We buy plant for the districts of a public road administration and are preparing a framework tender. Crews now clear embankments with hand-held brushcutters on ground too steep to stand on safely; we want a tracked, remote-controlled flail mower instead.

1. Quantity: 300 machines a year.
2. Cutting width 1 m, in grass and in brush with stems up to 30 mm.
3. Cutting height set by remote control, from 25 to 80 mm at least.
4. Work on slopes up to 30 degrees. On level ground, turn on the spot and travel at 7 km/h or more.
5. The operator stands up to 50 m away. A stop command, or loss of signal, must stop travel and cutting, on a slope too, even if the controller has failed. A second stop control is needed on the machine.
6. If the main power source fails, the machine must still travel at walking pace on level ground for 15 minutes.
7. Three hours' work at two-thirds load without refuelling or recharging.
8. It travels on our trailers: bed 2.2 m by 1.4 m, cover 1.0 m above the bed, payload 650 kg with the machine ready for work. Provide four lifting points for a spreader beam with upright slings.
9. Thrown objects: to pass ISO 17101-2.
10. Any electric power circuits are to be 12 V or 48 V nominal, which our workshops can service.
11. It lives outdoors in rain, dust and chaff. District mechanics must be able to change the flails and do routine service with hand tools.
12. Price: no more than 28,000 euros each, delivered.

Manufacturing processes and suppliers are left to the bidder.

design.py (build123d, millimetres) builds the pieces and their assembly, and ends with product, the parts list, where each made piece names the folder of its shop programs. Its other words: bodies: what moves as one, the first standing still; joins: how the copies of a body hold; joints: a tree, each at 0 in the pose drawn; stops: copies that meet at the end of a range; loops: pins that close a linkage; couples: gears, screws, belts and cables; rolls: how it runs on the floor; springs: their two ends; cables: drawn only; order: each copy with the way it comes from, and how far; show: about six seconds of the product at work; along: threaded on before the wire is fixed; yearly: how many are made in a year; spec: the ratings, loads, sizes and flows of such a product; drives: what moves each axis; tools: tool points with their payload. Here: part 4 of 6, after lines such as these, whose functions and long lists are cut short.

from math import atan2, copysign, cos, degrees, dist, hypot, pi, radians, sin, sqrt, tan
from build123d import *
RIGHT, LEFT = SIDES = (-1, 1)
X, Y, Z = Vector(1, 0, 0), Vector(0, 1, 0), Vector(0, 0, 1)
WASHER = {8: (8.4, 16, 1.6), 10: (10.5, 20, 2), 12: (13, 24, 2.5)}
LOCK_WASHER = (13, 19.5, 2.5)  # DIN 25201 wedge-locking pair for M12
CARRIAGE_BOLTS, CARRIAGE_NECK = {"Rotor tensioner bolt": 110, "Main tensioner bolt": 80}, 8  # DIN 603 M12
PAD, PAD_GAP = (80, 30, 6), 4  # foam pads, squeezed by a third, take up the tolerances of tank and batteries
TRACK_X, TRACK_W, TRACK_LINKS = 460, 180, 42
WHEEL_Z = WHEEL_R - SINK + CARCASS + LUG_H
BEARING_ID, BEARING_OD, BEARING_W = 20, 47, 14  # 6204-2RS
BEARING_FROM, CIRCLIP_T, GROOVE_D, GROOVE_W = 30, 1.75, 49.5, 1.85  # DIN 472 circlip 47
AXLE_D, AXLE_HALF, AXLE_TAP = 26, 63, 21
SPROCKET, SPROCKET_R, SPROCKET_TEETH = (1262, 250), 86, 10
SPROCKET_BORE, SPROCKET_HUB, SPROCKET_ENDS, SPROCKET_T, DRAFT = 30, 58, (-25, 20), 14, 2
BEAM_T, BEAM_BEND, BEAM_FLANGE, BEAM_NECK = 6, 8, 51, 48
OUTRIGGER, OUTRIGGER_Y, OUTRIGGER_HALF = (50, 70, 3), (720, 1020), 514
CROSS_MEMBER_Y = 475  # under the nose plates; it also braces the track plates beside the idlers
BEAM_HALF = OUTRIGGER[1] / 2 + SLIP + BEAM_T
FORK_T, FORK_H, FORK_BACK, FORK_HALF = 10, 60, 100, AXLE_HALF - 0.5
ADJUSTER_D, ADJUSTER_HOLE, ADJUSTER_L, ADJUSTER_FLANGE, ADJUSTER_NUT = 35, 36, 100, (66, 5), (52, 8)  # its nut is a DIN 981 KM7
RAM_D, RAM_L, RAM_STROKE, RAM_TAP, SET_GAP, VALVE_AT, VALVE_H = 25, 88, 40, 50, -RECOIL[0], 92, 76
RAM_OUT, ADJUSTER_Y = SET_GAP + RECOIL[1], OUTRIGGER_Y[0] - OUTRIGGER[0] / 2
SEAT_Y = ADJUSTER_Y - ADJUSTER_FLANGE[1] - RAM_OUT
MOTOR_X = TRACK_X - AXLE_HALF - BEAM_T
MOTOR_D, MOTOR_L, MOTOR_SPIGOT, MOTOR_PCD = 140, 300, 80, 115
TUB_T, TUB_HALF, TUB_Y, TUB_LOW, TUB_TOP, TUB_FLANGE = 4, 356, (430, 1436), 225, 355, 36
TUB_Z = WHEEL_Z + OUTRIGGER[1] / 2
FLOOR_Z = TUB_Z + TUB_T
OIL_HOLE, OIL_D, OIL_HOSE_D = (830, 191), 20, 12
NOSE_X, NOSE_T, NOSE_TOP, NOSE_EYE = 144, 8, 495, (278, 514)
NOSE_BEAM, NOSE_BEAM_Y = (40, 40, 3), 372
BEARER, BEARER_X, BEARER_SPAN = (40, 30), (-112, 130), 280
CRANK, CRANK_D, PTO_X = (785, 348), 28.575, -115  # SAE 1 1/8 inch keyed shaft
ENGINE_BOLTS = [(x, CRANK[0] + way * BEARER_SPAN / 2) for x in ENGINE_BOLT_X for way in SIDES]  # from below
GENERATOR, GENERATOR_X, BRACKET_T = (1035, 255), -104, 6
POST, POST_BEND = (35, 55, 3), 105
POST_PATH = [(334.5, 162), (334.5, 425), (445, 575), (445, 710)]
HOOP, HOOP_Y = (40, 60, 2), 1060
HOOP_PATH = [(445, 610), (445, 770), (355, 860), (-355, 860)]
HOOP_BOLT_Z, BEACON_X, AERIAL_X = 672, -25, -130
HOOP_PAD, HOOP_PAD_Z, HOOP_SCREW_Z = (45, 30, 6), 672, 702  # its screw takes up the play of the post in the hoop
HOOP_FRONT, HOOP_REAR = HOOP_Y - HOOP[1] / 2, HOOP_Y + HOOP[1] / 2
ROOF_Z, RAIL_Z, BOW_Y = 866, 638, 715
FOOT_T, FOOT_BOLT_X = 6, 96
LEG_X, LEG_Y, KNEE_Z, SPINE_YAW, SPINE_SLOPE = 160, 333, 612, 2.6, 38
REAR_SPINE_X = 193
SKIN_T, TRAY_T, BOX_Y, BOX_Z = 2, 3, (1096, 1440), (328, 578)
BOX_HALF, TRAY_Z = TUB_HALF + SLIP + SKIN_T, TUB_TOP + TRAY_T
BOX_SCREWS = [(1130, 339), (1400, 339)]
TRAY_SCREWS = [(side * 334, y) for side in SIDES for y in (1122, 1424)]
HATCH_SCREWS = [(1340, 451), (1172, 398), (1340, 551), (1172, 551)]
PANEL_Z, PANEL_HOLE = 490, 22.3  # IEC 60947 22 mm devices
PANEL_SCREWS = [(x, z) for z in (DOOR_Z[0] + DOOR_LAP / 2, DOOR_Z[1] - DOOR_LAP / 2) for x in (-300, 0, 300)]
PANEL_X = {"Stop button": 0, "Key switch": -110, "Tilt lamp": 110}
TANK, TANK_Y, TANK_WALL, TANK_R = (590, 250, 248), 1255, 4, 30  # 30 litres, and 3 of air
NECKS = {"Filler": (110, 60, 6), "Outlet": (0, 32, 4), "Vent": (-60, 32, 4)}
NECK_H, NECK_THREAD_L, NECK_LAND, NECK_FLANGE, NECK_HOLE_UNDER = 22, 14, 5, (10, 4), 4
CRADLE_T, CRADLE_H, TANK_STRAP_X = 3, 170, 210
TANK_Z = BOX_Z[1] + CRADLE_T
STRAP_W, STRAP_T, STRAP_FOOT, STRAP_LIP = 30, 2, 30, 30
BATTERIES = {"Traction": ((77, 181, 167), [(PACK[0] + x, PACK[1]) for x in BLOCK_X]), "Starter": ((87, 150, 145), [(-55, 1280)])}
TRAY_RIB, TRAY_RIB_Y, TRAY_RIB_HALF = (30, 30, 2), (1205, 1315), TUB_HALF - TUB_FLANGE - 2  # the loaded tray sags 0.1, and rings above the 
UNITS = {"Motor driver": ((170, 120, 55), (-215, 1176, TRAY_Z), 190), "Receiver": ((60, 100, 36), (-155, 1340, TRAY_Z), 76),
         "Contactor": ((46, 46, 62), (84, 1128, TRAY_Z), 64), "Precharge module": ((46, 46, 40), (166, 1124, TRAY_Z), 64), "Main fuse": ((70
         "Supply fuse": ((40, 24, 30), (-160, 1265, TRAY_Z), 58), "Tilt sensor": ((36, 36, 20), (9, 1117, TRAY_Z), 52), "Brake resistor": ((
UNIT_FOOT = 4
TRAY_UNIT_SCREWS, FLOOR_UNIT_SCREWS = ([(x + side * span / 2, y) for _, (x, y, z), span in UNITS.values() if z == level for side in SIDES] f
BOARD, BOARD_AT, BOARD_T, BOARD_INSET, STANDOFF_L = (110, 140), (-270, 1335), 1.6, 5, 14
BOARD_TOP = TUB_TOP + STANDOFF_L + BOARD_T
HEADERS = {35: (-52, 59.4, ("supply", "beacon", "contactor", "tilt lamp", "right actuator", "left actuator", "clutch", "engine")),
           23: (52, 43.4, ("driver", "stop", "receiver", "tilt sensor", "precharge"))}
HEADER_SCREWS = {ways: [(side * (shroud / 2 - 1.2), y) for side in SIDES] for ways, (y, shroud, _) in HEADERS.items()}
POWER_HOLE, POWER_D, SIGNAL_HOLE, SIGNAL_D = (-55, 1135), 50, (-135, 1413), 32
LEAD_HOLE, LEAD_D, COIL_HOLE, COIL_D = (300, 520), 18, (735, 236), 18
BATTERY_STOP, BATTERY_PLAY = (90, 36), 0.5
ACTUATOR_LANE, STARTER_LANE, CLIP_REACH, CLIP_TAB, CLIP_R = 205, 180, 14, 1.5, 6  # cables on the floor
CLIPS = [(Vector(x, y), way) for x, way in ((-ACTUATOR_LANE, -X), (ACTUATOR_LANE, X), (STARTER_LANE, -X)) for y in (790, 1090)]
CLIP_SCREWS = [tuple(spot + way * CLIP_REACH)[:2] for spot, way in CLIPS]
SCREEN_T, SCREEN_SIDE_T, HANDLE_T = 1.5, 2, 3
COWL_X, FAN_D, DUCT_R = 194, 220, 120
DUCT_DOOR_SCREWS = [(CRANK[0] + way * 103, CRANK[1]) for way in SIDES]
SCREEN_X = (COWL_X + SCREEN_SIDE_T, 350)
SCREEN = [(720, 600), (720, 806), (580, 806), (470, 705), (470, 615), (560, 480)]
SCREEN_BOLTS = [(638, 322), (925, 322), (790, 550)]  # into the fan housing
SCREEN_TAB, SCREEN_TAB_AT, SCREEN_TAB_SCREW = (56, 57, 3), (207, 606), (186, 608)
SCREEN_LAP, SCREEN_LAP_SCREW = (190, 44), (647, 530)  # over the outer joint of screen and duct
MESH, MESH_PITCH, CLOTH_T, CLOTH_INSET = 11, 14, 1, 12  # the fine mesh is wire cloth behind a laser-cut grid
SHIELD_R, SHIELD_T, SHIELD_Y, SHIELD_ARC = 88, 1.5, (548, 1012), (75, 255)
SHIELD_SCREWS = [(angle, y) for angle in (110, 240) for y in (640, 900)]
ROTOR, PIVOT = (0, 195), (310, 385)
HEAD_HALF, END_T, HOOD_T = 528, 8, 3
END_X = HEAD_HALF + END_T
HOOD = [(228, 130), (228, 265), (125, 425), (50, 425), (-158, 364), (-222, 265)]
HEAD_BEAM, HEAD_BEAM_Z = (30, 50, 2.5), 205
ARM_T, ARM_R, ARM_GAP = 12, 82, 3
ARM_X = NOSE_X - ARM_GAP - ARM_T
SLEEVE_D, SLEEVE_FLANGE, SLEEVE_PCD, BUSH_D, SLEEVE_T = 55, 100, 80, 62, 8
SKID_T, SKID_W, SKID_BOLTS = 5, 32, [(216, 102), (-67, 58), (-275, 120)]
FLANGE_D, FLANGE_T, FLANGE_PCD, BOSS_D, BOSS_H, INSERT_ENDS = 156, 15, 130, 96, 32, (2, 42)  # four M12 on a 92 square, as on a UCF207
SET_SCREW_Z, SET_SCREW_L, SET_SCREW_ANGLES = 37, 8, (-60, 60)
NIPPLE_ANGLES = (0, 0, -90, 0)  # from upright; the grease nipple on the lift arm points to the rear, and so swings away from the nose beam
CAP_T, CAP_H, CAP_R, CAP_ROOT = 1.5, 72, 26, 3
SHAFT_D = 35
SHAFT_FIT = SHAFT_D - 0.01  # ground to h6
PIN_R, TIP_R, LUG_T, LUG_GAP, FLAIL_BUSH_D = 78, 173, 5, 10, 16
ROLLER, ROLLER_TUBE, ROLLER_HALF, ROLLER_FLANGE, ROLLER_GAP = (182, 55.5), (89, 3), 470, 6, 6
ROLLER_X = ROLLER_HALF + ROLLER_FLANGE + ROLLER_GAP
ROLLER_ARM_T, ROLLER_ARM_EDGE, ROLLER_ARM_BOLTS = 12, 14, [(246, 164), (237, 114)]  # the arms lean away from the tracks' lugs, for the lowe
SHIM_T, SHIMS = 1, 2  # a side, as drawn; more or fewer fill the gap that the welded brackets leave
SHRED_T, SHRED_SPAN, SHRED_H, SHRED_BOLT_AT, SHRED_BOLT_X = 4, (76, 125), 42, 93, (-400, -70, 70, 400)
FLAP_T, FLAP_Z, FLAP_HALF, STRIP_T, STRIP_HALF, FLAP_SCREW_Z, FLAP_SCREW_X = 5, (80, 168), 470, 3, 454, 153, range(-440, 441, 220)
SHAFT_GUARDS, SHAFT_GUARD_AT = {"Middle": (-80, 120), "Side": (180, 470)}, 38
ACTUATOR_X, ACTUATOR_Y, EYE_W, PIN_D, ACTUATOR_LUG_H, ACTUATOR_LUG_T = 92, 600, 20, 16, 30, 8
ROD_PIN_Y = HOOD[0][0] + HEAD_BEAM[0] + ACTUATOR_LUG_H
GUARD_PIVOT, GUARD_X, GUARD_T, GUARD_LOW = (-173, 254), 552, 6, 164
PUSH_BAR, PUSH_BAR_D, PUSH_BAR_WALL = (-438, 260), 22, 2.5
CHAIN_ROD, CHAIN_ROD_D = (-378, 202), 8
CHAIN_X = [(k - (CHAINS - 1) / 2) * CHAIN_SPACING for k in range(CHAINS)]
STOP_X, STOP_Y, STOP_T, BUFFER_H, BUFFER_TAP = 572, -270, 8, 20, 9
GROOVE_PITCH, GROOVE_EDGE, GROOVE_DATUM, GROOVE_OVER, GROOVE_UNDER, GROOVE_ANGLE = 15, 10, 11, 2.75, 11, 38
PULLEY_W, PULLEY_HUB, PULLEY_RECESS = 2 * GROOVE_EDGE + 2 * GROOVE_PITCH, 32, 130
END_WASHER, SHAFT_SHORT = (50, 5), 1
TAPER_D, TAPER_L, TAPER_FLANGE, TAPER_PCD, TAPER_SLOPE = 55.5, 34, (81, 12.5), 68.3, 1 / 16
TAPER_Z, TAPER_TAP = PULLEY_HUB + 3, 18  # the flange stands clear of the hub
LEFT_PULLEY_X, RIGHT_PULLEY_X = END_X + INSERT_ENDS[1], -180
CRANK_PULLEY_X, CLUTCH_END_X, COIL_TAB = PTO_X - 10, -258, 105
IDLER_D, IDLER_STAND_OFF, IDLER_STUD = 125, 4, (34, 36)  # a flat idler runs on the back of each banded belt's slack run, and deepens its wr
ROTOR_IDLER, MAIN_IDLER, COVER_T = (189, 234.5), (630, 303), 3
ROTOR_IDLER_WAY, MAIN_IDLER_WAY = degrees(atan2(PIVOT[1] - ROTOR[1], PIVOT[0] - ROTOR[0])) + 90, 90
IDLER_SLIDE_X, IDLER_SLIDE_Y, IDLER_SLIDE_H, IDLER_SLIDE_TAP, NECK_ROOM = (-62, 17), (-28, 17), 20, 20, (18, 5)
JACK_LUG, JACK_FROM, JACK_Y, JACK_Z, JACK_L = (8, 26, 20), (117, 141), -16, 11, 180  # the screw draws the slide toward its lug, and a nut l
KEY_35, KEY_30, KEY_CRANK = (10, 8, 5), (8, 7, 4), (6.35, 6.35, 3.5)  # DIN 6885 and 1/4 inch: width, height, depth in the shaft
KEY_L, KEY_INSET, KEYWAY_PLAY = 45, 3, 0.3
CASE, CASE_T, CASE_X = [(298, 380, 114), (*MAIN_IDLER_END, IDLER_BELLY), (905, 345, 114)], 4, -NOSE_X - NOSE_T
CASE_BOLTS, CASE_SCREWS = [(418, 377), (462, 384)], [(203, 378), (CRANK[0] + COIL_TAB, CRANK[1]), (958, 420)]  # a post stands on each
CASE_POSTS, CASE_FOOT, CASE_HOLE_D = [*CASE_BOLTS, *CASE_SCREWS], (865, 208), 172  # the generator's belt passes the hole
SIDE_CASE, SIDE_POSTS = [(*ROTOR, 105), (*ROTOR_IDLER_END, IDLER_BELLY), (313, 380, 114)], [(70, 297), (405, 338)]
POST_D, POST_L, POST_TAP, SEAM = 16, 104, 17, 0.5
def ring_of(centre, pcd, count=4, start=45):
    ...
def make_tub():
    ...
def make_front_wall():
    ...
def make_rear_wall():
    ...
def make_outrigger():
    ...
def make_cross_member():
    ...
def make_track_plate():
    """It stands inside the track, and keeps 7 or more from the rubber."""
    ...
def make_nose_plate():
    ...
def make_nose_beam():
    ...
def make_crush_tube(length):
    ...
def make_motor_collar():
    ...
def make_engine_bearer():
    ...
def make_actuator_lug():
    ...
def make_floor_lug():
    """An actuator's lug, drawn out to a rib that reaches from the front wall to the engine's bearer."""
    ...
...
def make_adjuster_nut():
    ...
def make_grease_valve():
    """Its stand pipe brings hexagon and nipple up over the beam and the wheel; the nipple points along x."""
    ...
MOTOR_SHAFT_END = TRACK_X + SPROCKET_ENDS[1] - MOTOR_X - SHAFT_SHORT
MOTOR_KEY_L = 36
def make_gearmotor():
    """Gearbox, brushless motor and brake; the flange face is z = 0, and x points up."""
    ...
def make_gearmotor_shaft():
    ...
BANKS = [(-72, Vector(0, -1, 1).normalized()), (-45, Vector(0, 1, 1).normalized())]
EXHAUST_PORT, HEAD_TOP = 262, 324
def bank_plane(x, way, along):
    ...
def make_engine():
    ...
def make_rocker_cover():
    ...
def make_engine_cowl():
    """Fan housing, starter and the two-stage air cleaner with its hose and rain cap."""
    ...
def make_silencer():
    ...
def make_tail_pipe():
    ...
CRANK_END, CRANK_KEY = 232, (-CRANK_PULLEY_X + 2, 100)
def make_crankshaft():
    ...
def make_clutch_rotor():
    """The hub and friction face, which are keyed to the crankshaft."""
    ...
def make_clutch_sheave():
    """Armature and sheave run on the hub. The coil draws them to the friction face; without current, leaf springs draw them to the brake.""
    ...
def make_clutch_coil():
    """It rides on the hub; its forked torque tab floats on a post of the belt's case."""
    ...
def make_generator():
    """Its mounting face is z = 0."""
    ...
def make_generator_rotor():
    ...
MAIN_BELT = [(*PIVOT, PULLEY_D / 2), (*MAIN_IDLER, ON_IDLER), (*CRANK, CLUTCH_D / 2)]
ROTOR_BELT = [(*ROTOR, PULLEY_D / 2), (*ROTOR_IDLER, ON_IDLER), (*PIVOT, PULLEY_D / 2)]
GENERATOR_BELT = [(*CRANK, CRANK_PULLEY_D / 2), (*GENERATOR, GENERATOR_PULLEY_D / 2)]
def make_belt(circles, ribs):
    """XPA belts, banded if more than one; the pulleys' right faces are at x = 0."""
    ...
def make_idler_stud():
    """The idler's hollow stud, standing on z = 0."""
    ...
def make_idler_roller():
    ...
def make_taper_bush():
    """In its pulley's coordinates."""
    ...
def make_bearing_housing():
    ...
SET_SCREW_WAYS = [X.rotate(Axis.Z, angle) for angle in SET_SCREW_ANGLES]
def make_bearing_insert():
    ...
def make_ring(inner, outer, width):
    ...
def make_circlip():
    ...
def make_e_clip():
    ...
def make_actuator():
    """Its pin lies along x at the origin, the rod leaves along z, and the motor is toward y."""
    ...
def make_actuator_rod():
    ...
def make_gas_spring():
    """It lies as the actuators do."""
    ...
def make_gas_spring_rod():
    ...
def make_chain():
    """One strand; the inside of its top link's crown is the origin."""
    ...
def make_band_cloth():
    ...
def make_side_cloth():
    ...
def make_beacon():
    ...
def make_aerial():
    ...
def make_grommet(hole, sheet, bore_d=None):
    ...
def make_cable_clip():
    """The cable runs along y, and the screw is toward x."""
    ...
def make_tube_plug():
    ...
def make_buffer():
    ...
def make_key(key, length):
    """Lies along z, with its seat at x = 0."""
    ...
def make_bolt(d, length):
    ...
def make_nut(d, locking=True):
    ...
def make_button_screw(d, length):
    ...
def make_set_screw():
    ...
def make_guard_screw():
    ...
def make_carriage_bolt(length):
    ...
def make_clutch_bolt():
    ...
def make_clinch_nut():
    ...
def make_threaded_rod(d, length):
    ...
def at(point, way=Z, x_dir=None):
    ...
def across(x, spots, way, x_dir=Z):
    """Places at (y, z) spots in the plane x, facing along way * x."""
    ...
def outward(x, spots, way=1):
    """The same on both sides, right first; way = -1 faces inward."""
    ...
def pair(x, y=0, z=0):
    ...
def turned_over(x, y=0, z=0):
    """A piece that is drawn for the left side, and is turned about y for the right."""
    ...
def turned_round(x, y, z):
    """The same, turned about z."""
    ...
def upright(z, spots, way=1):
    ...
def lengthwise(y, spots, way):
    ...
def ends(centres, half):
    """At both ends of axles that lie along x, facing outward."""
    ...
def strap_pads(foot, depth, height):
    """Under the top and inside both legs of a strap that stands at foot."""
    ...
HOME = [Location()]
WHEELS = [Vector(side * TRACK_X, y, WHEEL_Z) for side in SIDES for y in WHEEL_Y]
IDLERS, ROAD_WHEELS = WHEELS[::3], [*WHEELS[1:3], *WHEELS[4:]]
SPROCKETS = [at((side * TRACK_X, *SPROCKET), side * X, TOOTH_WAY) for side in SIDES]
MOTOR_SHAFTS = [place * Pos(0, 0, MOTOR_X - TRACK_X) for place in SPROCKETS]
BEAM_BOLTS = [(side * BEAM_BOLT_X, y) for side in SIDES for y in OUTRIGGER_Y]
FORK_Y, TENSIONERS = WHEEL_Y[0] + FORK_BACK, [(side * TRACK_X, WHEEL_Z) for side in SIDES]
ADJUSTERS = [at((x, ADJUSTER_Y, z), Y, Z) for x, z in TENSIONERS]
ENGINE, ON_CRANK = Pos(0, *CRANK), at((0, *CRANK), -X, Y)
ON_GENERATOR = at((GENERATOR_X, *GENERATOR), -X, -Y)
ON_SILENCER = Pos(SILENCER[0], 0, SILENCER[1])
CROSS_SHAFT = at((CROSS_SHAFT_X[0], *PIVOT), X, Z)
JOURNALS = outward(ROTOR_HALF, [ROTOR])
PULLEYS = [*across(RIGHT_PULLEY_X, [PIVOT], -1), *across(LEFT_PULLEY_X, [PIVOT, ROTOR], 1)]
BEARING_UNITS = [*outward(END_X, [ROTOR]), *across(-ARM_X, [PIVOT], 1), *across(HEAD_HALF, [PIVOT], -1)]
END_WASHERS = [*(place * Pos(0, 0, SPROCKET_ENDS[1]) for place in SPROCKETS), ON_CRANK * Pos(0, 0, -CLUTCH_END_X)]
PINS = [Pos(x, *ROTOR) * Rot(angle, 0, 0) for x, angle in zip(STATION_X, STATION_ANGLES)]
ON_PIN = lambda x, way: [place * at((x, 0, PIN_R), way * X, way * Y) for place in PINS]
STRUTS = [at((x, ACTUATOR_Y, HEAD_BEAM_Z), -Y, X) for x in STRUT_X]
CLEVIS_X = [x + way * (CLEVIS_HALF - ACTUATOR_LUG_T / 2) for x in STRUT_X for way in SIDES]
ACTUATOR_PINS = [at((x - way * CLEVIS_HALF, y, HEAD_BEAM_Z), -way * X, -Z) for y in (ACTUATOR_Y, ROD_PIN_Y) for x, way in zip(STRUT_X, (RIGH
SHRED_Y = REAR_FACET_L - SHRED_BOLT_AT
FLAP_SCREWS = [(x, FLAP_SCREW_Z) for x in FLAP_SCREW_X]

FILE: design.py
FOOT_BOLTS = [(side * FOOT_BOLT_X, NOSE_BEAM_Y) for side in SIDES]
HOOP_BOLTS = [(side * HOOP_PATH[0][0], HOOP_BOLT_Z) for side in SIDES]
STOPS = [(side * STOP_X, STOP_Y) for side in SIDES]
PANEL_Y, CASE_FACE_X, SIDE_FACE_X = BOX_Y[1] + SKIN_T, CASE_X - CASE_T - POST_L, END_X + POST_L
ROLLER_END = ROLLER_HALF + ROLLER_FLANGE
IDLER_FEET = [at((END_X, *ROTOR_IDLER), X, Y.rotate(Axis.X, ROTOR_IDLER_WAY)), at((CASE_X - CASE_T, *MAIN_IDLER), -X, Y.rotate(Axis.X, MAIN_IDLER_WAY))]
BELT_IDLERS = [place * Pos(0, 0, IDLER_SLIDE_H + spacer) for place, spacer in zip(IDLER_FEET, (IDLER_SPACER_L, 0))]
NECK_TOPS = {neck: Vector(x, TANK_Y, TANK_Z + TANK[2] + NECK_H) for neck, (x, _, _) in NECKS.items()}
ON_NECKS = {"Filler": ("Fuel cap", "Cap gasket"), "Outlet": ("Fuel tap", "Tap gasket"), "Vent": ("Vent valve", "Vent gasket")}
HOOP_SCREWS, HOOP_SCREW_L = [(HOOP_Y, HOOP_SCREW_Z)], 10
STRAPPED = [*((Vector(side * TANK_STRAP_X, TANK_Y, TANK_Z), *TANK[1:]) for side in SIDES), *((Vector(*spot, TRAY_Z), *size[1:]) for size, spots in BATTERIES.values() for spot in spots)]
ON_BOARD = Pos(*BOARD_AT, BOARD_TOP)


def before_battery(name):
    """Where its front stop stands."""
    (_, deep, _), spots = BATTERIES[name]
    return at(((spots[0][0] + spots[-1][0]) / 2, spots[0][1] - deep / 2 - PAD_GAP - STRAP_FOOT / 2, TRAY_Z), Z, Y)


PLACES = {
    # chassis
    "Tub": HOME,
    "Front wall": [Pos(0, TUB_Y[0], 0)],
    "Rear wall": [Pos(0, TUB_Y[1] + TUB_T, 0)],
    "Outrigger": [Pos(0, y, WHEEL_Z) for y in OUTRIGGER_Y],
    "Cross member": [Pos(0, CROSS_MEMBER_Y, WHEEL_Z)],
    "Track plate": pair(MOTOR_X + BEAM_T / 2),
    "Nose plate": pair(NOSE_X + NOSE_T / 2),
    "Nose beam": [Pos(0, NOSE_BEAM_Y, NOSE_TOP - NOSE_BEAM[1] / 2)],
    "Short crush tube": [*upright(NOSE_TOP, FOOT_BOLTS, -1), *upright(HOOP_PATH[2][1] - HOOP[0] / 2, [(BEACON_X, HOOP_Y)], 1)],
    "Long crush tube": lengthwise(HOOP_FRONT, [(AERIAL_X, HOOP_PATH[2][1])], 1),
    "Outrigger crush tube": upright(TUB_Z, BEAM_BOLTS, -1),
    "Post crush tube": lengthwise(HOOP_Y - POST[1] / 2, HOOP_BOLTS, 1),
    "Motor collar": outward(TUB_HALF, [SPROCKET]),
    "Tub clinch nut": [*outward(TUB_HALF - TUB_T, BOX_SCREWS, -1), *upright(TUB_TOP - TUB_T, TRAY_SCREWS, -1), *upright(TUB_Z, FLOOR_UNIT_SCREWS, -1), *lengthwise(TUB_Y[1], PANEL_SCREWS[:3], -1)],
    "Oil grommet": across(TUB_HALF, [OIL_HOLE], -1),
    "Cable clip": [at(spot + Z * FLOOR_Z, Z, way) for spot, way in CLIPS],
    "Clip screw": upright(FLOOR_Z + CLIP_TAB, CLIP_SCREWS),
    "Engine bearer": [Pos(0, CRANK[0] + way * BEARER_SPAN / 2, FLOOR_Z) for way in SIDES],
    "Floor lug": [Pos(x, ACTUATOR_Y, FLOOR_Z) for x in CLEVIS_X],
    "Generator bracket": [Pos(GENERATOR_X, 0, 0)],
    "Case lug": [Pos(CASE_X, 0, 0)],
    "Post": [Pos(0, HOOP_Y, 0) * Rot(0, 0, 180), Pos(0, HOOP_Y, 0)],
    # running gear
    "Track": pair(TRACK_X),
    "Track beam": turned_over(TRACK_X + AXLE_HALF, 0, WHEEL_Z),
    "Beam bolt": upright(WHEEL_Z - BEAM_HALF, BEAM_BOLTS, -1),
    "Beam nut": upright(WHEEL_Z + BEAM_HALF, BEAM_BOLTS),
    "Slide rail": pair(TRACK_X),
    "Wheel hub": [at(centre, X, Z) for centre in WHEELS],
    "Wheel disc": ends(WHEELS, 0),
    "Wheel bearing inner ring": ends(WHEELS, BEARING_FROM),
    "Wheel bearing outer ring": ends(WHEELS, BEARING_FROM),
    "Circlip": ends(WHEELS, CIRCLIP_Z),
    "Axle": [at(centre, X, Z) for centre in ROAD_WHEELS],
    "Axle washer": ends(ROAD_WHEELS, AXLE_HALF + BEAM_T),
    "Axle bolt": ends(ROAD_WHEELS, AXLE_HALF + BEAM_T + WASHER[10][2]),
    "Idler axle": [at(centre, X, Z) for centre in IDLERS],
    "Slide bush": ends(IDLERS, FORK_HALF),
    "Idler bolt": ends(IDLERS, FORK_HALF + SLIDE_L + 4),
    "Tension fork": [Pos(centre) for centre in IDLERS],
    "Tension bolt": lengthwise(FORK_Y - FORK_T - SET_GAP, TENSIONERS, -1),
    "Tension spring": lengthwise(FORK_Y, TENSIONERS, 1),
    "Spring seat": lengthwise(SEAT_Y, TENSIONERS, -1),
    "Adjuster ram": lengthwise(SEAT_Y, TENSIONERS, 1),
    "Track adjuster": ADJUSTERS,
    "Adjuster nut": [place * Pos(0, 0, OUTRIGGER[0]) for place in ADJUSTERS],
    "Grease valve": turned_round(TRACK_X, ADJUSTER_Y + VALVE_AT, WHEEL_Z + ADJUSTER_D / 2),
    "Gearmotor": outward(MOTOR_X, [SPROCKET]),
    "Gearmotor shaft": MOTOR_SHAFTS,
    "Gearmotor bolt": outward(MOTOR_X + BEAM_T, ring_of(SPROCKET, MOTOR_PCD)),
    "Sprocket key": [place * Pos(SPROCKET_BORE / 2 - KEY_30[2], 0, MOTOR_SHAFT_END - KEY_INSET - MOTOR_KEY_L / 2) for place in MOTOR_SHAFTS],
    "Sprocket": SPROCKETS,
    "End washer": END_WASHERS,
    "Lock washer": [*(place * Pos(0, 0, END_WASHER[1]) for place in END_WASHERS[:2]), *across(FLANGE_T - ARM_X, ring_of(PIVOT, FLANGE_PCD), 1)],
    "End bolt": [place * Pos(0, 0, END_WASHER[1] + LOCK_WASHER[2]) for place in END_WASHERS[:2]],
    # engine and generator
    "Engine": [ENGINE],
    "Rocker cover": [ENGINE * bank_plane(x, way, HEAD_TOP).location for x, way in BANKS],
    "Engine cowl": [ENGINE],
    "Silencer": [ENGINE],
    "Tail pipe": [ENGINE],
    "Crankshaft": [ON_CRANK],
    "Engine bolt": upright(TUB_Z, ENGINE_BOLTS, -1),
    "Silencer shield": [ON_SILENCER],

    "Shield end": [ON_SILENCER * Pos(0, SHIELD_Y[1], 0)],
    "Shield screw": [ON_SILENCER * on_shield(*spot, SHIELD_R + SHIELD_T).location for spot in SHIELD_SCREWS],
    "Crank key": [ON_CRANK * Pos(CRANK_D / 2 - KEY_CRANK[2], 0, CRANK_KEY[0] + CRANK_KEY[1] / 2)],
    "Crank pulley": [ON_CRANK * Pos(0, 0, -CRANK_PULLEY_X)],
    "Clutch coil": [ON_CRANK],
    "Clutch rotor": [ON_CRANK],
    "Clutch sheave": [ON_CRANK],
    "Clutch bolt": [END_WASHERS[2] * Pos(0, 0, END_WASHER[1])],
    "Generator": [ON_GENERATOR],
    "Generator rotor": [ON_GENERATOR],
    "Generator washer": across(GENERATOR_X - BRACKET_T, GENERATOR_EARS, -1),
    "Generator bolt": across(GENERATOR_X - BRACKET_T - WASHER[10][2], GENERATOR_EARS, -1),
    "Generator belt": [Pos(CRANK_PULLEY_X - 2 * GROOVE_EDGE, 0, 0)],
    # cross shaft, belts and their cases
    "Cross shaft": [CROSS_SHAFT],
    "Pulley": PULLEYS,
    "Pulley key": [place * Pos(SHAFT_D / 2 - KEY_35[2], 0, PULLEY_W - KEY_FROM_END) for place in PULLEYS],
    "Taper bush": PULLEYS,
    "Taper screw": [place * Pos(x, y, TAPER_Z + TAPER_FLANGE[1]) for place in PULLEYS for x, y in TAPER_HOLES],
    "Main belt": [Pos(RIGHT_PULLEY_X - PULLEY_W, 0, 0)],
    "Rotor belt": [Pos(LEFT_PULLEY_X, 0, 0)],
    "Belt tensioner stud": BELT_IDLERS,
    "Belt tensioner roller": BELT_IDLERS,
    "Idler slide": IDLER_FEET,
    "Idler spacer": [IDLER_FEET[0] * Pos(0, 0, IDLER_SLIDE_H)],
    "Slot cover": [IDLER_FEET[0] * Pos(0, 0, -END_T - COVER_T)],
    "Rotor tensioner bolt": [IDLER_FEET[0] * at((0, 0, -END_T - COVER_T), -Z, X)],
    "Main tensioner bolt": [IDLER_FEET[1] * at((0, 0, -CASE_T), -Z, X)],
    "Tensioner nut": [place * Pos(0, 0, IDLER_STUD[1]) for place in BELT_IDLERS],
    "Jack lug": [place * Pos(reach, JACK_Y, 0) for place, reach in zip(IDLER_FEET, JACK_FROM)],
    "Jack screw": [place * at((reach + JACK_LUG[0], JACK_Y, JACK_Z), X, Y) for place, reach in zip(IDLER_FEET, JACK_FROM)],
    "Jack nut": [place * at((reach, JACK_Y, JACK_Z), -X, Y) for place, reach in zip(IDLER_FEET, JACK_FROM)],
    "Case back": [Pos(CASE_X, 0, 0)],
    "Generator guard": [Pos(CASE_X, 0, 0)],
    "Coil grommet": across(CASE_X, [COIL_HOLE], -1),
    "Case bolt": across(-NOSE_X, CASE_BOLTS, 1),
    "Case foot bolt": across(CASE_X - CASE_T, [CASE_FOOT], -1),
    "Case post": [*across(CASE_X - CASE_T, CASE_POSTS, -1), *across(END_X, SIDE_POSTS, 1)],
    "Case screw": [*across(CASE_X, CASE_SCREWS, 1), *across(CASE_FACE_X - SKIN_T, CASE_POSTS, -1), *across(SIDE_FACE_X + SKIN_T, SIDE_POSTS, 1)],
    "Side post screw": across(HEAD_HALF, SIDE_POSTS, -1),
    "Case band": [Pos(CASE_X - CASE_T - BAND_W, 0, 0)],
    "Case nose": [Pos(CASE_FACE_X, 0, 0)],
    "Case face": [Pos(CASE_FACE_X, 0, 0)],
    "Case boss": across(CASE_FACE_X - SKIN_T, [CRANK], -1),
    "Side band": [Pos(SIDE_FACE_X - BAND_W, 0, 0)],
    "Side face": [Pos(SIDE_FACE_X, 0, 0)],
    # head lift
    "Pivot sleeve": outward(NOSE_X + NOSE_T, [PIVOT]),
    "Sleeve bolt": outward(NOSE_X + NOSE_T + SLEEVE_T, ring_of(PIVOT, SLEEVE_PCD)),
    "Pivot bush": outward(ARM_X + ARM_T, [PIVOT]),
    "Actuator": STRUTS[:2],
    "Actuator rod": STRUTS[:2],
    "Gas spring": STRUTS[2:],
    "Gas spring rod": STRUTS[2:],
    "Actuator pin": ACTUATOR_PINS,
    "Pin clip": [place * Pos(0, 0, CLIP_Z - CLIP_T) for place in ACTUATOR_PINS],
    # head
    "Hood": HOME,
    "Hood liner": HOME,
    "Right end plate": [Pos(-HEAD_HALF - END_T / 2, 0, 0)],
    "Left end plate": [Pos(HEAD_HALF + END_T / 2, 0, 0)],
    "Head beam": [Pos(0, HOOD[0][0] + HEAD_BEAM[0] / 2, HEAD_BEAM_Z)],
    "Actuator lug": lengthwise(ROD_PIN_Y - ACTUATOR_LUG_H, [(x, HEAD_BEAM_Z) for x in CLEVIS_X], 1),
    "Lift arm": pair(ARM_X + ARM_T / 2),
    "Roller bracket": pair(ROLLER_X + 1.5 * ROLLER_ARM_T + SHIMS * SHIM_T),
    "Roller shim": [Pos(side * (ROLLER_X + ROLLER_ARM_T + (k + 0.5) * SHIM_T), 0, 0) for side in SIDES for k in range(SHIMS)],
    "Roller arm": pair(ROLLER_X + ROLLER_ARM_T / 2),
    "Roller arm bolt": outward(ROLLER_X, ROLLER_ARM_BOLTS, -1),
    "Guard stop": turned_over(STOP_X, STOP_Y, GUARD_LOW - BUFFER_H - STOP_T / 2),
    "Buffer": upright(GUARD_LOW - BUFFER_H, STOPS),
    "Buffer bolt": upright(GUARD_LOW - BUFFER_H - STOP_T, STOPS, -1),
    "Skid plate": pair(END_X + SKID_T / 2),
    "Skid tongue": pair(HEAD_HALF + END_T / 2),
    "Skid shoe": pair(END_X + SKID_W / 2),
    "Skid bolt": outward(END_X + SKID_T, SKID_BOLTS),
    "Skid nut": outward(HEAD_HALF, SKID_BOLTS, -1),
    "Shredding bar": [REAR_FACET.location * Pos(0, REAR_FACET_L - SHRED_SPAN[1], HOOD_T)],
    "Shredding bar bolt": [REAR_FACET.location * place for place in upright(0, [(x, SHRED_Y) for x in SHRED_BOLT_X], -1)],
    "Shredding bar nut": [REAR_FACET.location * place for place in upright(HOOD_T + SHRED_T, [(x, SHRED_Y) for x in SHRED_BOLT_X])],
    **{f"{name} shaft guard": HOME for name in SHAFT_GUARDS},
    "Shaft guard screw": [REAR_FACET.location * place for place in upright(-HOOD_T, SHAFT_GUARD_SCREWS, -1)],
    "Hood clinch nut": [REAR_FACET.location * place for place in upright(HOOD_T, SHAFT_GUARD_SCREWS)],
    "Rear flap": [Pos(0, HOOD[0][0], 0)],
    "Flap strip": [Pos(0, HOOD[0][0] + FLAP_T, FLAP_SCREW_Z)],
    "Flap screw": lengthwise(HOOD[0][0] + FLAP_T + STRIP_T, FLAP_SCREWS, 1),
    "Flap nut": lengthwise(HOOD[0][0] - HOOD_T, FLAP_SCREWS, -1),
    "Roller tube": [Pos(0, *ROLLER)],
    "Roller hub": outward(ROLLER_HALF, [ROLLER]),
    "Roller bearing inner ring": outward(ROLLER_END - BEARING_W, [ROLLER]),
    "Roller bearing outer ring": outward(ROLLER_END - BEARING_W, [ROLLER]),
    "Roller pin": outward(ROLLER_END, [ROLLER]),
    "Roller bolt": outward(ROLLER_X + ROLLER_ARM_T, [ROLLER]),
    "Bearing housing": [place * Rot(0, 0, angle) for place, angle in zip(BEARING_UNITS, NIPPLE_ANGLES)],
    "Bearing insert": BEARING_UNITS,
    "Set screw": [place * at(way * (SHAFT_FIT / 2 + SET_SCREW_L) + Z * SET_SCREW_Z, way) for place in BEARING_UNITS for way in SET_SCREW_WAYS],
    "Bearing bolt": [*across(-HEAD_HALF, ring_of(ROTOR, FLANGE_PCD), 1), *across(END_X + FLANGE_T, ring_of(ROTOR, FLANGE_PCD), 1), *across(HEAD_HALF - FLANGE_T, ring_of(PIVOT, FLANGE_PCD), -1)],
    "Bearing nut": [*across(-END_X - FLANGE_T - CAP_T, ring_of(ROTOR, FLANGE_PCD), -1), *across(HEAD_HALF, ring_of(ROTOR, FLANGE_PCD), -1), *across(END_X, ring_of(PIVOT, FLANGE_PCD), 1)],
    "Arm bearing bolt": across(FLANGE_T + LOCK_WASHER[2] - ARM_X, ring_of(PIVOT, FLANGE_PCD), 1),
    "Bearing cap": across(-END_X - FLANGE_T, [ROTOR], -1),
    # rotor
    "Rotor tube": [Pos(0, *ROTOR)],
    "Right journal": JOURNALS[:1],
    "Left journal": JOURNALS[1:],
    "Flail lug": [place * Pos(way * (LUG_GAP + LUG_T) / 2, 0, 0) for way in SIDES for place in PINS],
    "Flail bush": ON_PIN(0, 1),
    "Flail": [place * FLAIL_EYE.location.inverse() for way in SIDES for place in ON_PIN(way * 0.35, way)],
    "Flail bolt": ON_PIN(LUG_GAP / 2 + LUG_T, 1),
    "Flail nut": ON_PIN(-LUG_GAP / 2 - LUG_T, -1),
    # chain guard
    "Apron": HOME,
    "Guard bracket": pair(GUARD_X + GUARD_T / 2),
    "Guard boss": outward(GUARD_X + GUARD_T, [GUARD_PIVOT]),
    "Guard foot": pair(STOP_X),
    "Guard screw": upright(GUARD_LOW + STOP_T, STOPS),
    "Middle bracket": HOME,
    "Push bar": [Pos(0, *PUSH_BAR)],
    "Tube plug": outward(GUARD_X + GUARD_T, [PUSH_BAR]),
    "Chain": [Pos(x, CHAIN_ROD[0], CHAIN_ROD[1] + CHAIN_ROD_D / 2) for x in CHAIN_X],
    "Chain rod": across(570, [CHAIN_ROD], 1),
    "Chain rod nut": outward(GUARD_X + GUARD_T, [CHAIN_ROD]),
    "Guard bush": outward(END_X, [GUARD_PIVOT]),
    "Guard bolt": outward(HEAD_HALF, [GUARD_PIVOT], -1),
    "Guard washer": outward(END_X + GUARD_BUSH_L, [GUARD_PIVOT]),
    "Guard nut": outward(END_X + GUARD_BUSH_L + WASHER[12][2], [GUARD_PIVOT]),
    # cage
    "Hoop top": [Pos(HOOP_PATH[3][0], HOOP_Y, HOOP_PATH[3][1])],
    "Hoop slant": [at((side * HOOP_PATH[1][0], HOOP_Y, HOOP_PATH[1][1]), (side, 0, 1), (-side, 0, 1)) for side in SIDES],
    "Hoop upright": outward(HOOP_PATH[0][0], [(HOOP_Y, HOOP_PATH[0][1])]),
    "Hoop eye": pair(HOOP_PATH[0][0] + 12, HOOP_REAR),
    "Hoop pad": outward(HOOP_PATH[0][0] + HOOP[0] / 2, HOOP_SCREWS),
    "Hoop screw": outward(POST_PATH[-1][0] + POST[0] / 2 + HOOP_SCREW_L, HOOP_SCREWS),
    "Hoop bolt": lengthwise(HOOP_FRONT, HOOP_BOLTS, -1),
    "Hoop nut": lengthwise(HOOP_REAR, HOOP_BOLTS, 1),
    "Spine": [Pos(side * LEG_X, LEG_Y, 0) * Rot(0, 0, -side * SPINE_YAW) for side in SIDES],
    "Cage foot": turned_over(0, 0, NOSE_TOP + FOOT_T / 2),
    "Foot bolt": upright(NOSE_TOP + FOOT_T, FOOT_BOLTS),
    "Foot nut": upright(NOSE_TOP - NOSE_BEAM[1], FOOT_BOLTS, -1),
    "Right front rail": HOME,
    "Left front rail": HOME,
    "Right side bow": HOME,
    "Left side bow": HOME,
    "Roof bar": [Pos(0, BOW_Y, ROOF_Z)],
    "Rear rail": HOME,
    "Rear spine": pair(REAR_SPINE_X),
    "Name plate": [at((0, LEG_Y, KNEE_Z), X.cross(SLOPE_WAY), X)],
    "Beacon": [Pos(BEACON_X, HOOP_Y, HOOP_PATH[2][1] + HOOP[0] / 2)],
    "Beacon bolt": upright(HOOP_PATH[2][1] - HOOP[0] / 2, [(BEACON_X, HOOP_Y)], -1),
    "Aerial": lengthwise(HOOP_REAR, [(AERIAL_X, HOOP_PATH[2][1])], 1),
    "Aerial bolt": lengthwise(HOOP_FRONT, [(AERIAL_X, HOOP_PATH[2][1])], -1),
    "Screen band": HOME,
    "Screen side": [Pos(x, 0, 0) for x in (COWL_X, SCREEN_X[1])],
    "Screen lap": [Pos(SCREEN_X[1] + SCREEN_SIDE_T, 0, 0)],
    "Band cloth": HOME,
    "Side cloth": [Pos(x, 0, 0) for x in (SCREEN_X[0], SCREEN_X[1] - CLOTH_T)],
    "Duct side": [Pos(SCREEN_X[1], 0, 0)],
    "Duct door": [Pos(SCREEN_X[1] + SCREEN_SIDE_T, 0, 0)],
    "Screen back": [Pos(COWL_X, 0, 0)],
    "Screen duct": HOME,
    "Screen tab": [Pos(0, SCREEN[3][0], 0)],
    "Screen handle": [Pos(sum(SCREEN_X) / 2, SCREEN[2][0] + 24, SCREEN[2][1])],
    "Duct screw": across(SCREEN_X[0], SCREEN_BOLTS, 1),
    "Screen screw": [*lengthwise(SCREEN[3][0] - SCREEN_TAB[2], [SCREEN_TAB_SCREW], -1), *across(SCREEN_X[1] + 2 * SCREEN_SIDE_T, [SCREEN_LAP_SCREW, *DUCT_DOOR_SCREWS], 1)],
    # rear body and electrics
    "Tray": [Pos(0, 0, TUB_TOP)],
    "Tray screw": upright(TRAY_Z, TRAY_SCREWS),
    "Tray clinch nut": upright(TUB_TOP, BATTERY_SCREWS + UNIT_SCREWS, -1),
    "Tray rib": [Pos(0, y, TUB_TOP - TRAY_RIB[1] / 2) for y in TRAY_RIB_Y],
    "Battery stop": [*upright(TRAY_Z, [(x + side * (size[0] / 2 + TRAY_T / 2 + BATTERY_PLAY), y) for size, spots in BATTERIES.values() for side, some in zip(SIDES, (spots[:1], spots)) for x, y in some]), before_battery("Starter")],
    "Pack stop": [before_battery("Traction")],
    "Power grommet": upright(TUB_TOP, [POWER_HOLE]),
    "Signal grommet": upright(TUB_TOP, [SIGNAL_HOLE]),
    "Standoff": upright(TUB_TOP, STANDOFFS),
    "Control board": upright(TUB_TOP + STANDOFF_L, [BOARD_AT]),
    "Board screw": upright(BOARD_TOP, STANDOFFS),
    **{f"{what} {ways}": [ON_BOARD] for ways in HEADERS for what in ("Header", "Header seal")},
    "Header screw": [ON_BOARD * place for spots in HEADER_SCREWS.values() for place in upright(-BOARD_T, spots, -1)],
    "Board cover": upright(TRAY_Z, [BOARD_AT]),
    "Cover seal": upright(TRAY_Z, [BOARD_AT]),
    **{name: [Pos(*base)] for name, (_, base, _) in UNITS.items()},
    "Resistor screw": upright(FLOOR_Z + UNIT_FOOT, FLOOR_UNIT_SCREWS),
    "Unit screw": upright(TRAY_Z + UNIT_FOOT, UNIT_SCREWS),
    **{f"{name} {what}": upright(TRAY_Z, spots) for name, (_, spots) in BATTERIES.items() for what in ("battery", "battery strap")},
    "Battery screw": upright(TRAY_Z + STRAP_T, BATTERY_SCREWS),
    "Box shell": HOME,
    "Box front": [Pos(0, BOX_Y[0] + SKIN_T, 0)],
    "Box rear": [Pos(0, BOX_Y[1], 0)],
    "Box screw": outward(BOX_HALF, BOX_SCREWS),
    "Lead grommet": lengthwise(BOX_Y[0], [LEAD_HOLE], 1),
    "Clinch nut": [*outward(BOX_HALF - SKIN_T, HATCH_SCREWS, -1), *upright(BOX_Z[1] - SKIN_T, TANK_SCREWS, -1), *lengthwise(BOX_Y[1] - SKIN_T, PANEL_SCREWS[3:], -1)],
    "Screen clinch nut": across(SCREEN_X[1], [SCREEN_LAP_SCREW, *DUCT_DOOR_SCREWS], -1),
    "Right hatch": [Pos(-BOX_HALF, 0, 0)],
    "Left hatch": [Pos(BOX_HALF, 0, 0)],
    "Hatch screw": outward(BOX_HALF + SKIN_T, HATCH_SCREWS),
    "Control panel": [Pos(0, PANEL_Y, 0)],
    "Panel screw": lengthwise(PANEL_Y, PANEL_SCREWS, 1),
    **{name: lengthwise(PANEL_Y, [(x, PANEL_Z)], 1) for name, x in PANEL_X.items()},
    "Panel nut": lengthwise(BOX_Y[1], [(x, PANEL_Z) for x in PANEL_X.values()], -1),
    "Tank cradle": [Pos(0, TANK_Y, BOX_Z[1])],
    "Tank": [Pos(0, TANK_Y, TANK_Z)],
    **{f"{neck} neck": [Pos(top - Z * NECK_H)] for neck, top in NECK_TOPS.items()},
    "Tank strap": pair(TANK_STRAP_X, TANK_Y, TANK_Z),
    "Foam pad": [*(place for strap in STRAPPED for place in strap_pads(*strap)), *outward(TANK[0] / 2 + PAD_GAP, [(TANK_Y, TANK_Z + TANK[2] / 2)], -1)],
    "Tank screw": upright(TANK_Z + STRAP_T, TANK_SCREWS),
    **{name: [Pos(NECK_TOPS[neck])] for neck, names in ON_NECKS.items() for name in names},
}

# Standard parts: name, then standard and size. Bolts are class 8.8, the flails' 10.9.
# Those that have neither a locknut nor a lock washer go in with medium-strength thread locker.
BOLTS = {"Beam bolt": (10, 100), "Axle bolt": (10, 25), "Idler bolt": (10, 35), "Tension bolt": (16, 220), "Gearmotor bolt": (10, 20), "End bolt": (12, 25), "Engine bolt": (10, 50),
         "Generator bolt": (10, 25), "Taper screw": (6, 30), "Jack screw": (8, JACK_L), "Case bolt": (8, 25), "Case foot bolt": (8, 12), "Sleeve bolt": (8, 16), "Roller arm bolt": (10, 25),
         "Buffer bolt": (8, 16), "Skid bolt": (10, 30), "Shredding bar bolt": (10, 20), "Roller bolt": (10, 30), "Bearing bolt": (12, 40), "Arm bearing bolt": (12, 30), "Flail bolt": (10, 35),
         "Guard bolt": (12, 80), "Hoop bolt": (10, 75), "Foot bolt": (10, 60), "Beacon bolt": (8, 50), "Aerial bolt": (8, 70)}
SCREWS = {"Shield screw": (6, 10), "Case screw": (8, 16), "Side post screw": (8, 20), "Flap screw": (6, 20), "Tray screw": (6, 12), "Board screw": (3, 8), "Unit screw": (6, 12), "Resistor screw": (6, 12),
          "Battery screw": (6, 10), "Box screw": (6, 12), "Hatch screw": (6, 12), "Panel screw": (6, 12), "Tank screw": (6, 16), "Screen screw": (6, 12), "Duct screw": (6, 12), "Clip screw": (4, 6), "Shaft guard screw": (6, 12),
          "Hoop screw": (8, HOOP_SCREW_L)}
LOCKNUTS = {"Beam nut": 10, "Tensioner nut": 12, "Skid nut": 10, "Shredding bar nut": 10, "Flap nut": 6, "Bearing nut": 12, "Flail nut": 10, "Chain rod nut": 8,
            "Guard nut": 12, "Hoop nut": 10, "Foot nut": 10}
WASHERS = {"Axle washer": 10, "Generator washer": 10, "Guard washer": 12}
CHAIN_ROD_L, INNER_RING, OUTER_RING = 1140, (BEARING_ID, 28.6, BEARING_W), (29.2, BEARING_OD, BEARING_W)


def copies(name, piece):
    return [place * piece for place in PLACES[name]]


def fasteners(name):
    if name in WASHERS:
        return copies(name, make_ring(*WASHER[WASHERS[name]]))
    return copies(name, make_bolt(*BOLTS[name]) if name in BOLTS else make_button_screw(*SCREWS[name]) if name in SCREWS else make_nut(LOCKNUTS[name]))


if __name__ == "__main__":
    assembly = Compound(children=[
        *copies("Tub", make_tub()),  # Tub
        *copies("Front wall", make_front_wall()),  # Front wall
        *copies("Rear wall", make_rear_wall()),  # Rear wall
        *copies("Outrigger", make_outrigger()),  # Outrigger
        *copies("Cross member", make_cross_member()),  # Cross member
        *copies("Track plate", make_track_plate()),  # Track plate
        *copies("Nose plate", make_nose_plate()),  # Nose plate
        *copies("Nose beam", make_nose_beam()),  # Nose beam
        *copies("Short crush tube", make_crush_tube(HOOP[0])),  # Short crush tube
        *copies("Long crush tube", make_crush_tube(HOOP[1])),  # Long crush tube
        *copies("Outrigger crush tube", make_crush_tube(OUTRIGGER[1])),  # Outrigger crush tube
        *copies("Post crush tube", make_crush_tube(POST[1])),  # Post crush tube
        *copies("Motor collar", make_motor_collar()),  # Motor collar
        *copies("Tub clinch nut", make_clinch_nut()),  # Tub clinch nut
        *copies("Oil grommet", make_grommet(OIL_D, TUB_T, OIL_HOSE_D)),  # Oil grommet
        *copies("Cable clip", make_cable_clip()),  # Cable clip
        *fasteners("Clip screw"),  # Clip screw
        *copies("Engine bearer", make_engine_bearer()),  # Engine bearer
        *copies("Floor lug", make_floor_lug()),  # Floor lug
        *copies("Generator bracket", make_generator_bracket()),  # Generator bracket
        *copies("Case lug", make_case_lug()),  # Case lug
        *copies("Post", make_post()),  # Post
        *copies("Track", make_track()),  # Track
        *copies("Track beam", make_track_beam()),  # Track beam
        *fasteners("Beam bolt"),  # Beam bolt
        *fasteners("Beam nut"),  # Beam nut
        *copies("Slide rail", make_slide_rail()),  # Slide rail
        *copies("Wheel hub", make_wheel_hub()),  # Wheel hub
        *copies("Wheel disc", make_wheel_disc()),  # Wheel disc
        *copies("Wheel bearing inner ring", make_ring(*INNER_RING)),  # Wheel bearing inner ring
        *copies("Wheel bearing outer ring", make_ring(*OUTER_RING)),  # Wheel bearing outer ring
        *copies("Circlip", make_circlip()),  # Circlip
        *copies("Axle", make_axle()),  # Axle
        *fasteners("Axle washer"),  # Axle washer
        *fasteners("Axle bolt"),  # Axle bolt
        *copies("Idler axle", make_idler_axle()),  # Idler axle
        *copies("Slide bush", make_slide_bush()),  # Slide bush
        *fasteners("Idler bolt"),  # Idler bolt
        *copies("Tension fork", make_tension_fork()),  # Tension fork
        *fasteners("Tension bolt"),  # Tension bolt
        *copies("Tension spring", make_tension_spring()),  # Tension spring
        *copies("Spring seat", make_spring_seat()),  # Spring seat
        *copies("Adjuster ram", make_adjuster_ram()),  # Adjuster ram
        *copies("Track adjuster", make_track_adjuster()),  # Track adjuster
        *copies("Adjuster nut", make_adjuster_nut()),  # Adjuster nut
        *copies("Grease valve", make_grease_valve()),  # Grease valve
        *copies("Gearmotor", make_gearmotor()),  # Gearmotor
        *copies("Gearmotor shaft", make_gearmotor_shaft()),  # Gearmotor shaft
        *fasteners("Gearmotor bolt"),  # Gearmotor bolt
        *copies("Sprocket key", make_key(KEY_30, MOTOR_KEY_L)),  # Sprocket key
        *copies("Sprocket", make_sprocket()),  # Sprocket
        *copies("End washer", make_end_washer()),  # End washer
        *copies("Lock washer", make_ring(*LOCK_WASHER)),  # Lock washer
        *fasteners("End bolt"),  # End bolt
        *copies("Engine", make_engine()),  # Engine
        *copies("Rocker cover", make_rocker_cover()),  # Rocker cover
        *copies("Engine cowl", make_engine_cowl()),  # Engine cowl
        *copies("Silencer", make_silencer()),  # Silencer
        *copies("Tail pipe", make_tail_pipe()),  # Tail pipe
        *copies("Crankshaft", make_crankshaft()),  # Crankshaft
        *fasteners("Engine bolt"),  # Engine bolt
        *copies("Silencer shield", make_silencer_shield()),  # Silencer shield
        *copies("Shield end", make_shield_end()),  # Shield end
        *fasteners("Shield screw"),  # Shield screw
        *copies("Crank key", make_key(KEY_CRANK, CRANK_KEY[1])),  # Crank key
        *copies("Crank pulley", make_crank_pulley()),  # Crank pulley
        *copies("Clutch coil", make_clutch_coil()),  # Clutch coil
        *copies("Clutch rotor", make_clutch_rotor()),  # Clutch rotor
        *copies("Clutch sheave", make_clutch_sheave()),  # Clutch sheave
        *copies("Clutch bolt", make_clutch_bolt()),  # Clutch bolt
        *copies("Generator", make_generator()),  # Generator
        *copies("Generator rotor", make_generator_rotor()),  # Generator rotor
        *fasteners("Generator washer"),  # Generator washer
        *fasteners("Generator bolt"),  # Generator bolt
        *copies("Generator belt", make_belt(GENERATOR_BELT, 1)),  # Generator belt
        *copies("Cross shaft", make_cross_shaft()),  # Cross shaft
        *copies("Pulley", make_pulley()),  # Pulley
        *copies("Pulley key", make_key(KEY_35, KEY_L)),  # Pulley key
        *copies("Taper bush", make_taper_bush()),  # Taper bush
        *fasteners("Taper screw"),  # Taper screw
        *copies("Main belt", make_belt(MAIN_BELT, 3)),  # Main belt
        *copies("Rotor belt", make_belt(ROTOR_BELT, 3)),  # Rotor belt
        *copies("Belt tensioner stud", make_idler_stud()),  # Belt tensioner stud
        *copies("Belt tensioner roller", make_idler_roller()),  # Belt tensioner roller
        *copies("Idler slide", make_idler_slide()),  # Idler slide
        *copies("Idler spacer", make_idler_spacer()),  # Idler spacer
        *copies("Slot cover", make_slot_cover()),  # Slot cover
        *copies("Rotor tensioner bolt", make_carriage_bolt(CARRIAGE_BOLTS["Rotor tensioner bolt"])),  # Rotor tensioner bolt
        *copies("Main tensioner bolt", make_carriage_bolt(CARRIAGE_BOLTS["Main tensioner bolt"])),  # Main tensioner bolt
        *fasteners("Tensioner nut"),  # Tensioner nut
        *copies("Jack lug", make_jack_lug()),  # Jack lug
        *fasteners("Jack screw"),  # Jack screw
        *copies("Jack nut", make_nut(8, locking=False)),  # Jack nut
        *copies("Case back", make_case_back()),  # Case back
        *copies("Generator guard", make_generator_guard()),  # Generator guard
        *copies("Coil grommet", make_grommet(COIL_D, CASE_T)),  # Coil grommet
        *fasteners("Case bolt"),  # Case bolt
        *fasteners("Case foot bolt"),  # Case foot bolt
        *copies("Case post", make_case_post()),  # Case post
        *fasteners("Case screw"),  # Case screw
        *fasteners("Side post screw"),  # Side post screw
        *copies("Case band", make_case_band()),  # Case band
        *copies("Case nose", make_case_nose()),  # Case nose
        *copies("Case face", make_case_face()),  # Case face
        *copies("Case boss", make_case_boss()),  # Case boss

        *copies("Side band", make_side_band()),  # Side band
        *copies("Side face", make_side_face()),  # Side face
        *copies("Pivot sleeve", make_pivot_sleeve()),  # Pivot sleeve
        *fasteners("Sleeve bolt"),  # Sleeve bolt
        *copies("Pivot bush", make_pivot_bush()),  # Pivot bush
        *copies("Actuator", make_actuator()),  # Actuator
        *copies("Actuator rod", make_actuator_rod()),  # Actuator rod
        *copies("Gas spring", make_gas_spring()),  # Gas spring
        *copies("Gas spring rod", make_gas_spring_rod()),  # Gas spring rod
        *copies("Actuator pin", make_actuator_pin()),  # Actuator pin
        *copies("Pin clip", make_e_clip()),  # Pin clip
        *copies("Hood", make_hood()),  # Hood
        *copies("Hood liner", make_hood_liner()),  # Hood liner
        *copies("Right end plate", make_end_plate(RIGHT)),  # Right end plate
        *copies("Left end plate", make_end_plate(LEFT)),  # Left end plate
        *copies("Head beam", make_head_beam()),  # Head beam
        *copies("Actuator lug", make_actuator_lug()),  # Actuator lug
        *copies("Lift arm", make_lift_arm()),  # Lift arm
        *copies("Roller bracket", make_roller_bracket()),  # Roller bracket
        *copies("Roller shim", make_roller_shim()),  # Roller shim
        *copies("Roller arm", make_roller_arm()),  # Roller arm
        *fasteners("Roller arm bolt"),  # Roller arm bolt
        *copies("Guard stop", make_guard_stop()),  # Guard stop
        *copies("Buffer", make_buffer()),  # Buffer
        *fasteners("Buffer bolt"),  # Buffer bolt
        *copies("Skid plate", make_skid_plate()),  # Skid plate
        *copies("Skid tongue", make_skid_tongue()),  # Skid tongue
        *copies("Skid shoe", make_skid_shoe()),  # Skid shoe
        *fasteners("Skid bolt"),  # Skid bolt
        *fasteners("Skid nut"),  # Skid nut
        *copies("Shredding bar", make_shredding_bar()),  # Shredding bar
        *fasteners("Shredding bar bolt"),  # Shredding bar bolt
        *fasteners("Shredding bar nut"),  # Shredding bar nut
        *copies("Middle shaft guard", make_shaft_guard("Middle")),  # Middle shaft guard
        *copies("Side shaft guard", make_shaft_guard("Side")),  # Side shaft guard
        *fasteners("Shaft guard screw"),  # Shaft guard screw
        *copies("Hood clinch nut", make_clinch_nut()),  # Hood clinch nut
        *copies("Rear flap", make_rear_flap()),  # Rear flap
        *copies("Flap strip", make_flap_strip()),  # Flap strip
        *fasteners("Flap screw"),  # Flap screw
        *fasteners("Flap nut"),  # Flap nut
        *copies("Roller tube", make_roller_tube()),  # Roller tube
        *copies("Roller hub", make_roller_hub()),  # Roller hub
        *copies("Roller bearing inner ring", make_ring(*INNER_RING)),  # Roller bearing inner ring
        *copies("Roller bearing outer ring", make_ring(*OUTER_RING)),  # Roller bearing outer ring
        *copies("Roller pin", make_roller_pin()),  # Roller pin
        *fasteners("Roller bolt"),  # Roller bolt
        *copies("Bearing housing", make_bearing_housing()),  # Bearing housing
        *copies("Bearing insert", make_bearing_insert()),  # Bearing insert
        *copies("Set screw", make_set_screw()),  # Set screw
        *fasteners("Bearing bolt"),  # Bearing bolt
        *fasteners("Bearing nut"),  # Bearing nut
        *fasteners("Arm bearing bolt"),  # Arm bearing bolt
        *copies("Bearing cap", make_bearing_cap()),  # Bearing cap
        *copies("Rotor tube", make_rotor_tube()),  # Rotor tube
        *copies("Right journal", make_journal(RIGHT)),  # Right journal
        *copies("Left journal", make_journal(LEFT)),  # Left journal
        *copies("Flail lug", make_flail_lug()),  # Flail lug
        *copies("Flail bush", make_flail_bush()),  # Flail bush
        *copies("Flail", make_flail()),  # Flail
        *fasteners("Flail bolt"),  # Flail bolt
        *fasteners("Flail nut"),  # Flail nut
        *copies("Apron", make_apron()),  # Apron
        *copies("Guard bracket", make_guard_bracket()),  # Guard bracket
        *copies("Guard boss", make_guard_boss()),  # Guard boss
        *copies("Guard foot", make_guard_foot()),  # Guard foot
        *copies("Guard screw", make_guard_screw()),  # Guard screw
        *copies("Middle bracket", make_middle_bracket()),  # Middle bracket
        *copies("Push bar", make_push_bar()),  # Push bar
        *copies("Tube plug", make_tube_plug()),  # Tube plug
        *copies("Chain", make_chain()),  # Chain
        *copies("Chain rod", make_threaded_rod(CHAIN_ROD_D, CHAIN_ROD_L)),  # Chain rod
        *fasteners("Chain rod nut"),  # Chain rod nut
        *copies("Guard bush", make_guard_bush()),  # Guard bush
        *fasteners("Guard bolt"),  # Guard bolt
        *fasteners("Guard washer"),  # Guard washer
        *fasteners("Guard nut"),  # Guard nut
        *copies("Hoop top", make_hoop_top()),  # Hoop top
        *copies("Hoop slant", make_hoop_slant()),  # Hoop slant
        *copies("Hoop upright", make_hoop_upright()),  # Hoop upright
        *copies("Hoop eye", make_hoop_eye()),  # Hoop eye
        *copies("Hoop pad", make_hoop_pad()),  # Hoop pad
        *fasteners("Hoop screw"),  # Hoop screw
        *fasteners("Hoop bolt"),  # Hoop bolt
        *fasteners("Hoop nut"),  # Hoop nut
        *copies("Spine", make_spine()),  # Spine
        *copies("Cage foot", make_cage_foot()),  # Cage foot
        *fasteners("Foot bolt"),  # Foot bolt
        *fasteners("Foot nut"),  # Foot nut
        *copies("Right front rail", make_front_rail(RIGHT)),  # Right front rail
        *copies("Left front rail", make_front_rail(LEFT)),  # Left front rail
        *copies("Right side bow", make_side_bow(RIGHT)),  # Right side bow
        *copies("Left side bow", make_side_bow(LEFT)),  # Left side bow
        *copies("Roof bar", make_roof_bar()),  # Roof bar
        *copies("Rear rail", make_rear_rail()),  # Rear rail
        *copies("Rear spine", make_rear_spine()),  # Rear spine
        *copies("Name plate", make_name_plate()),  # Name plate
        *copies("Beacon", make_beacon()),  # Beacon
        *fasteners("Beacon bolt"),  # Beacon bolt
        *copies("Aerial", make_aerial()),  # Aerial
        *fasteners("Aerial bolt"),  # Aerial bolt
        *copies("Screen band", make_screen_band()),  # Screen band
        *copies("Screen side", make_screen_side()),  # Screen side
        *copies("Screen lap", make_screen_lap()),  # Screen lap
        *copies("Band cloth", make_band_cloth()),  # Band cloth
        *copies("Side cloth", make_side_cloth()),  # Side cloth
        *copies("Screen back", make_screen_back()),  # Screen back
        *copies("Screen duct", make_screen_duct()),  # Screen duct
        *copies("Duct side", make_duct_side()),  # Duct side
        *copies("Duct door", make_duct_door()),  # Duct door
        *fasteners("Duct screw"),  # Duct screw
        *copies("Screen tab", make_screen_tab()),  # Screen tab
        *copies("Screen handle", make_screen_handle()),  # Screen handle
        *fasteners("Screen screw"),  # Screen screw
        *copies("Tray", make_tray()),  # Tray
        *fasteners("Tray screw"),  # Tray screw
        *copies("Tray clinch nut", make_clinch_nut()),  # Tray clinch nut
        *copies("Tray rib", make_tray_rib()),  # Tray rib
        *copies("Battery stop", make_battery_stop()),  # Battery stop
        *copies("Pack stop", make_pack_stop()),  # Pack stop
        *copies("Power grommet", make_grommet(POWER_D, TRAY_T)),  # Power grommet
        *copies("Signal grommet", make_grommet(SIGNAL_D, TRAY_T)),  # Signal grommet
        *copies("Standoff", make_ring(3, STANDOFF_D, STANDOFF_L)),  # Standoff
        *copies("Control board", make_control_board()),  # Control board
        *fasteners("Board screw"),  # Board screw
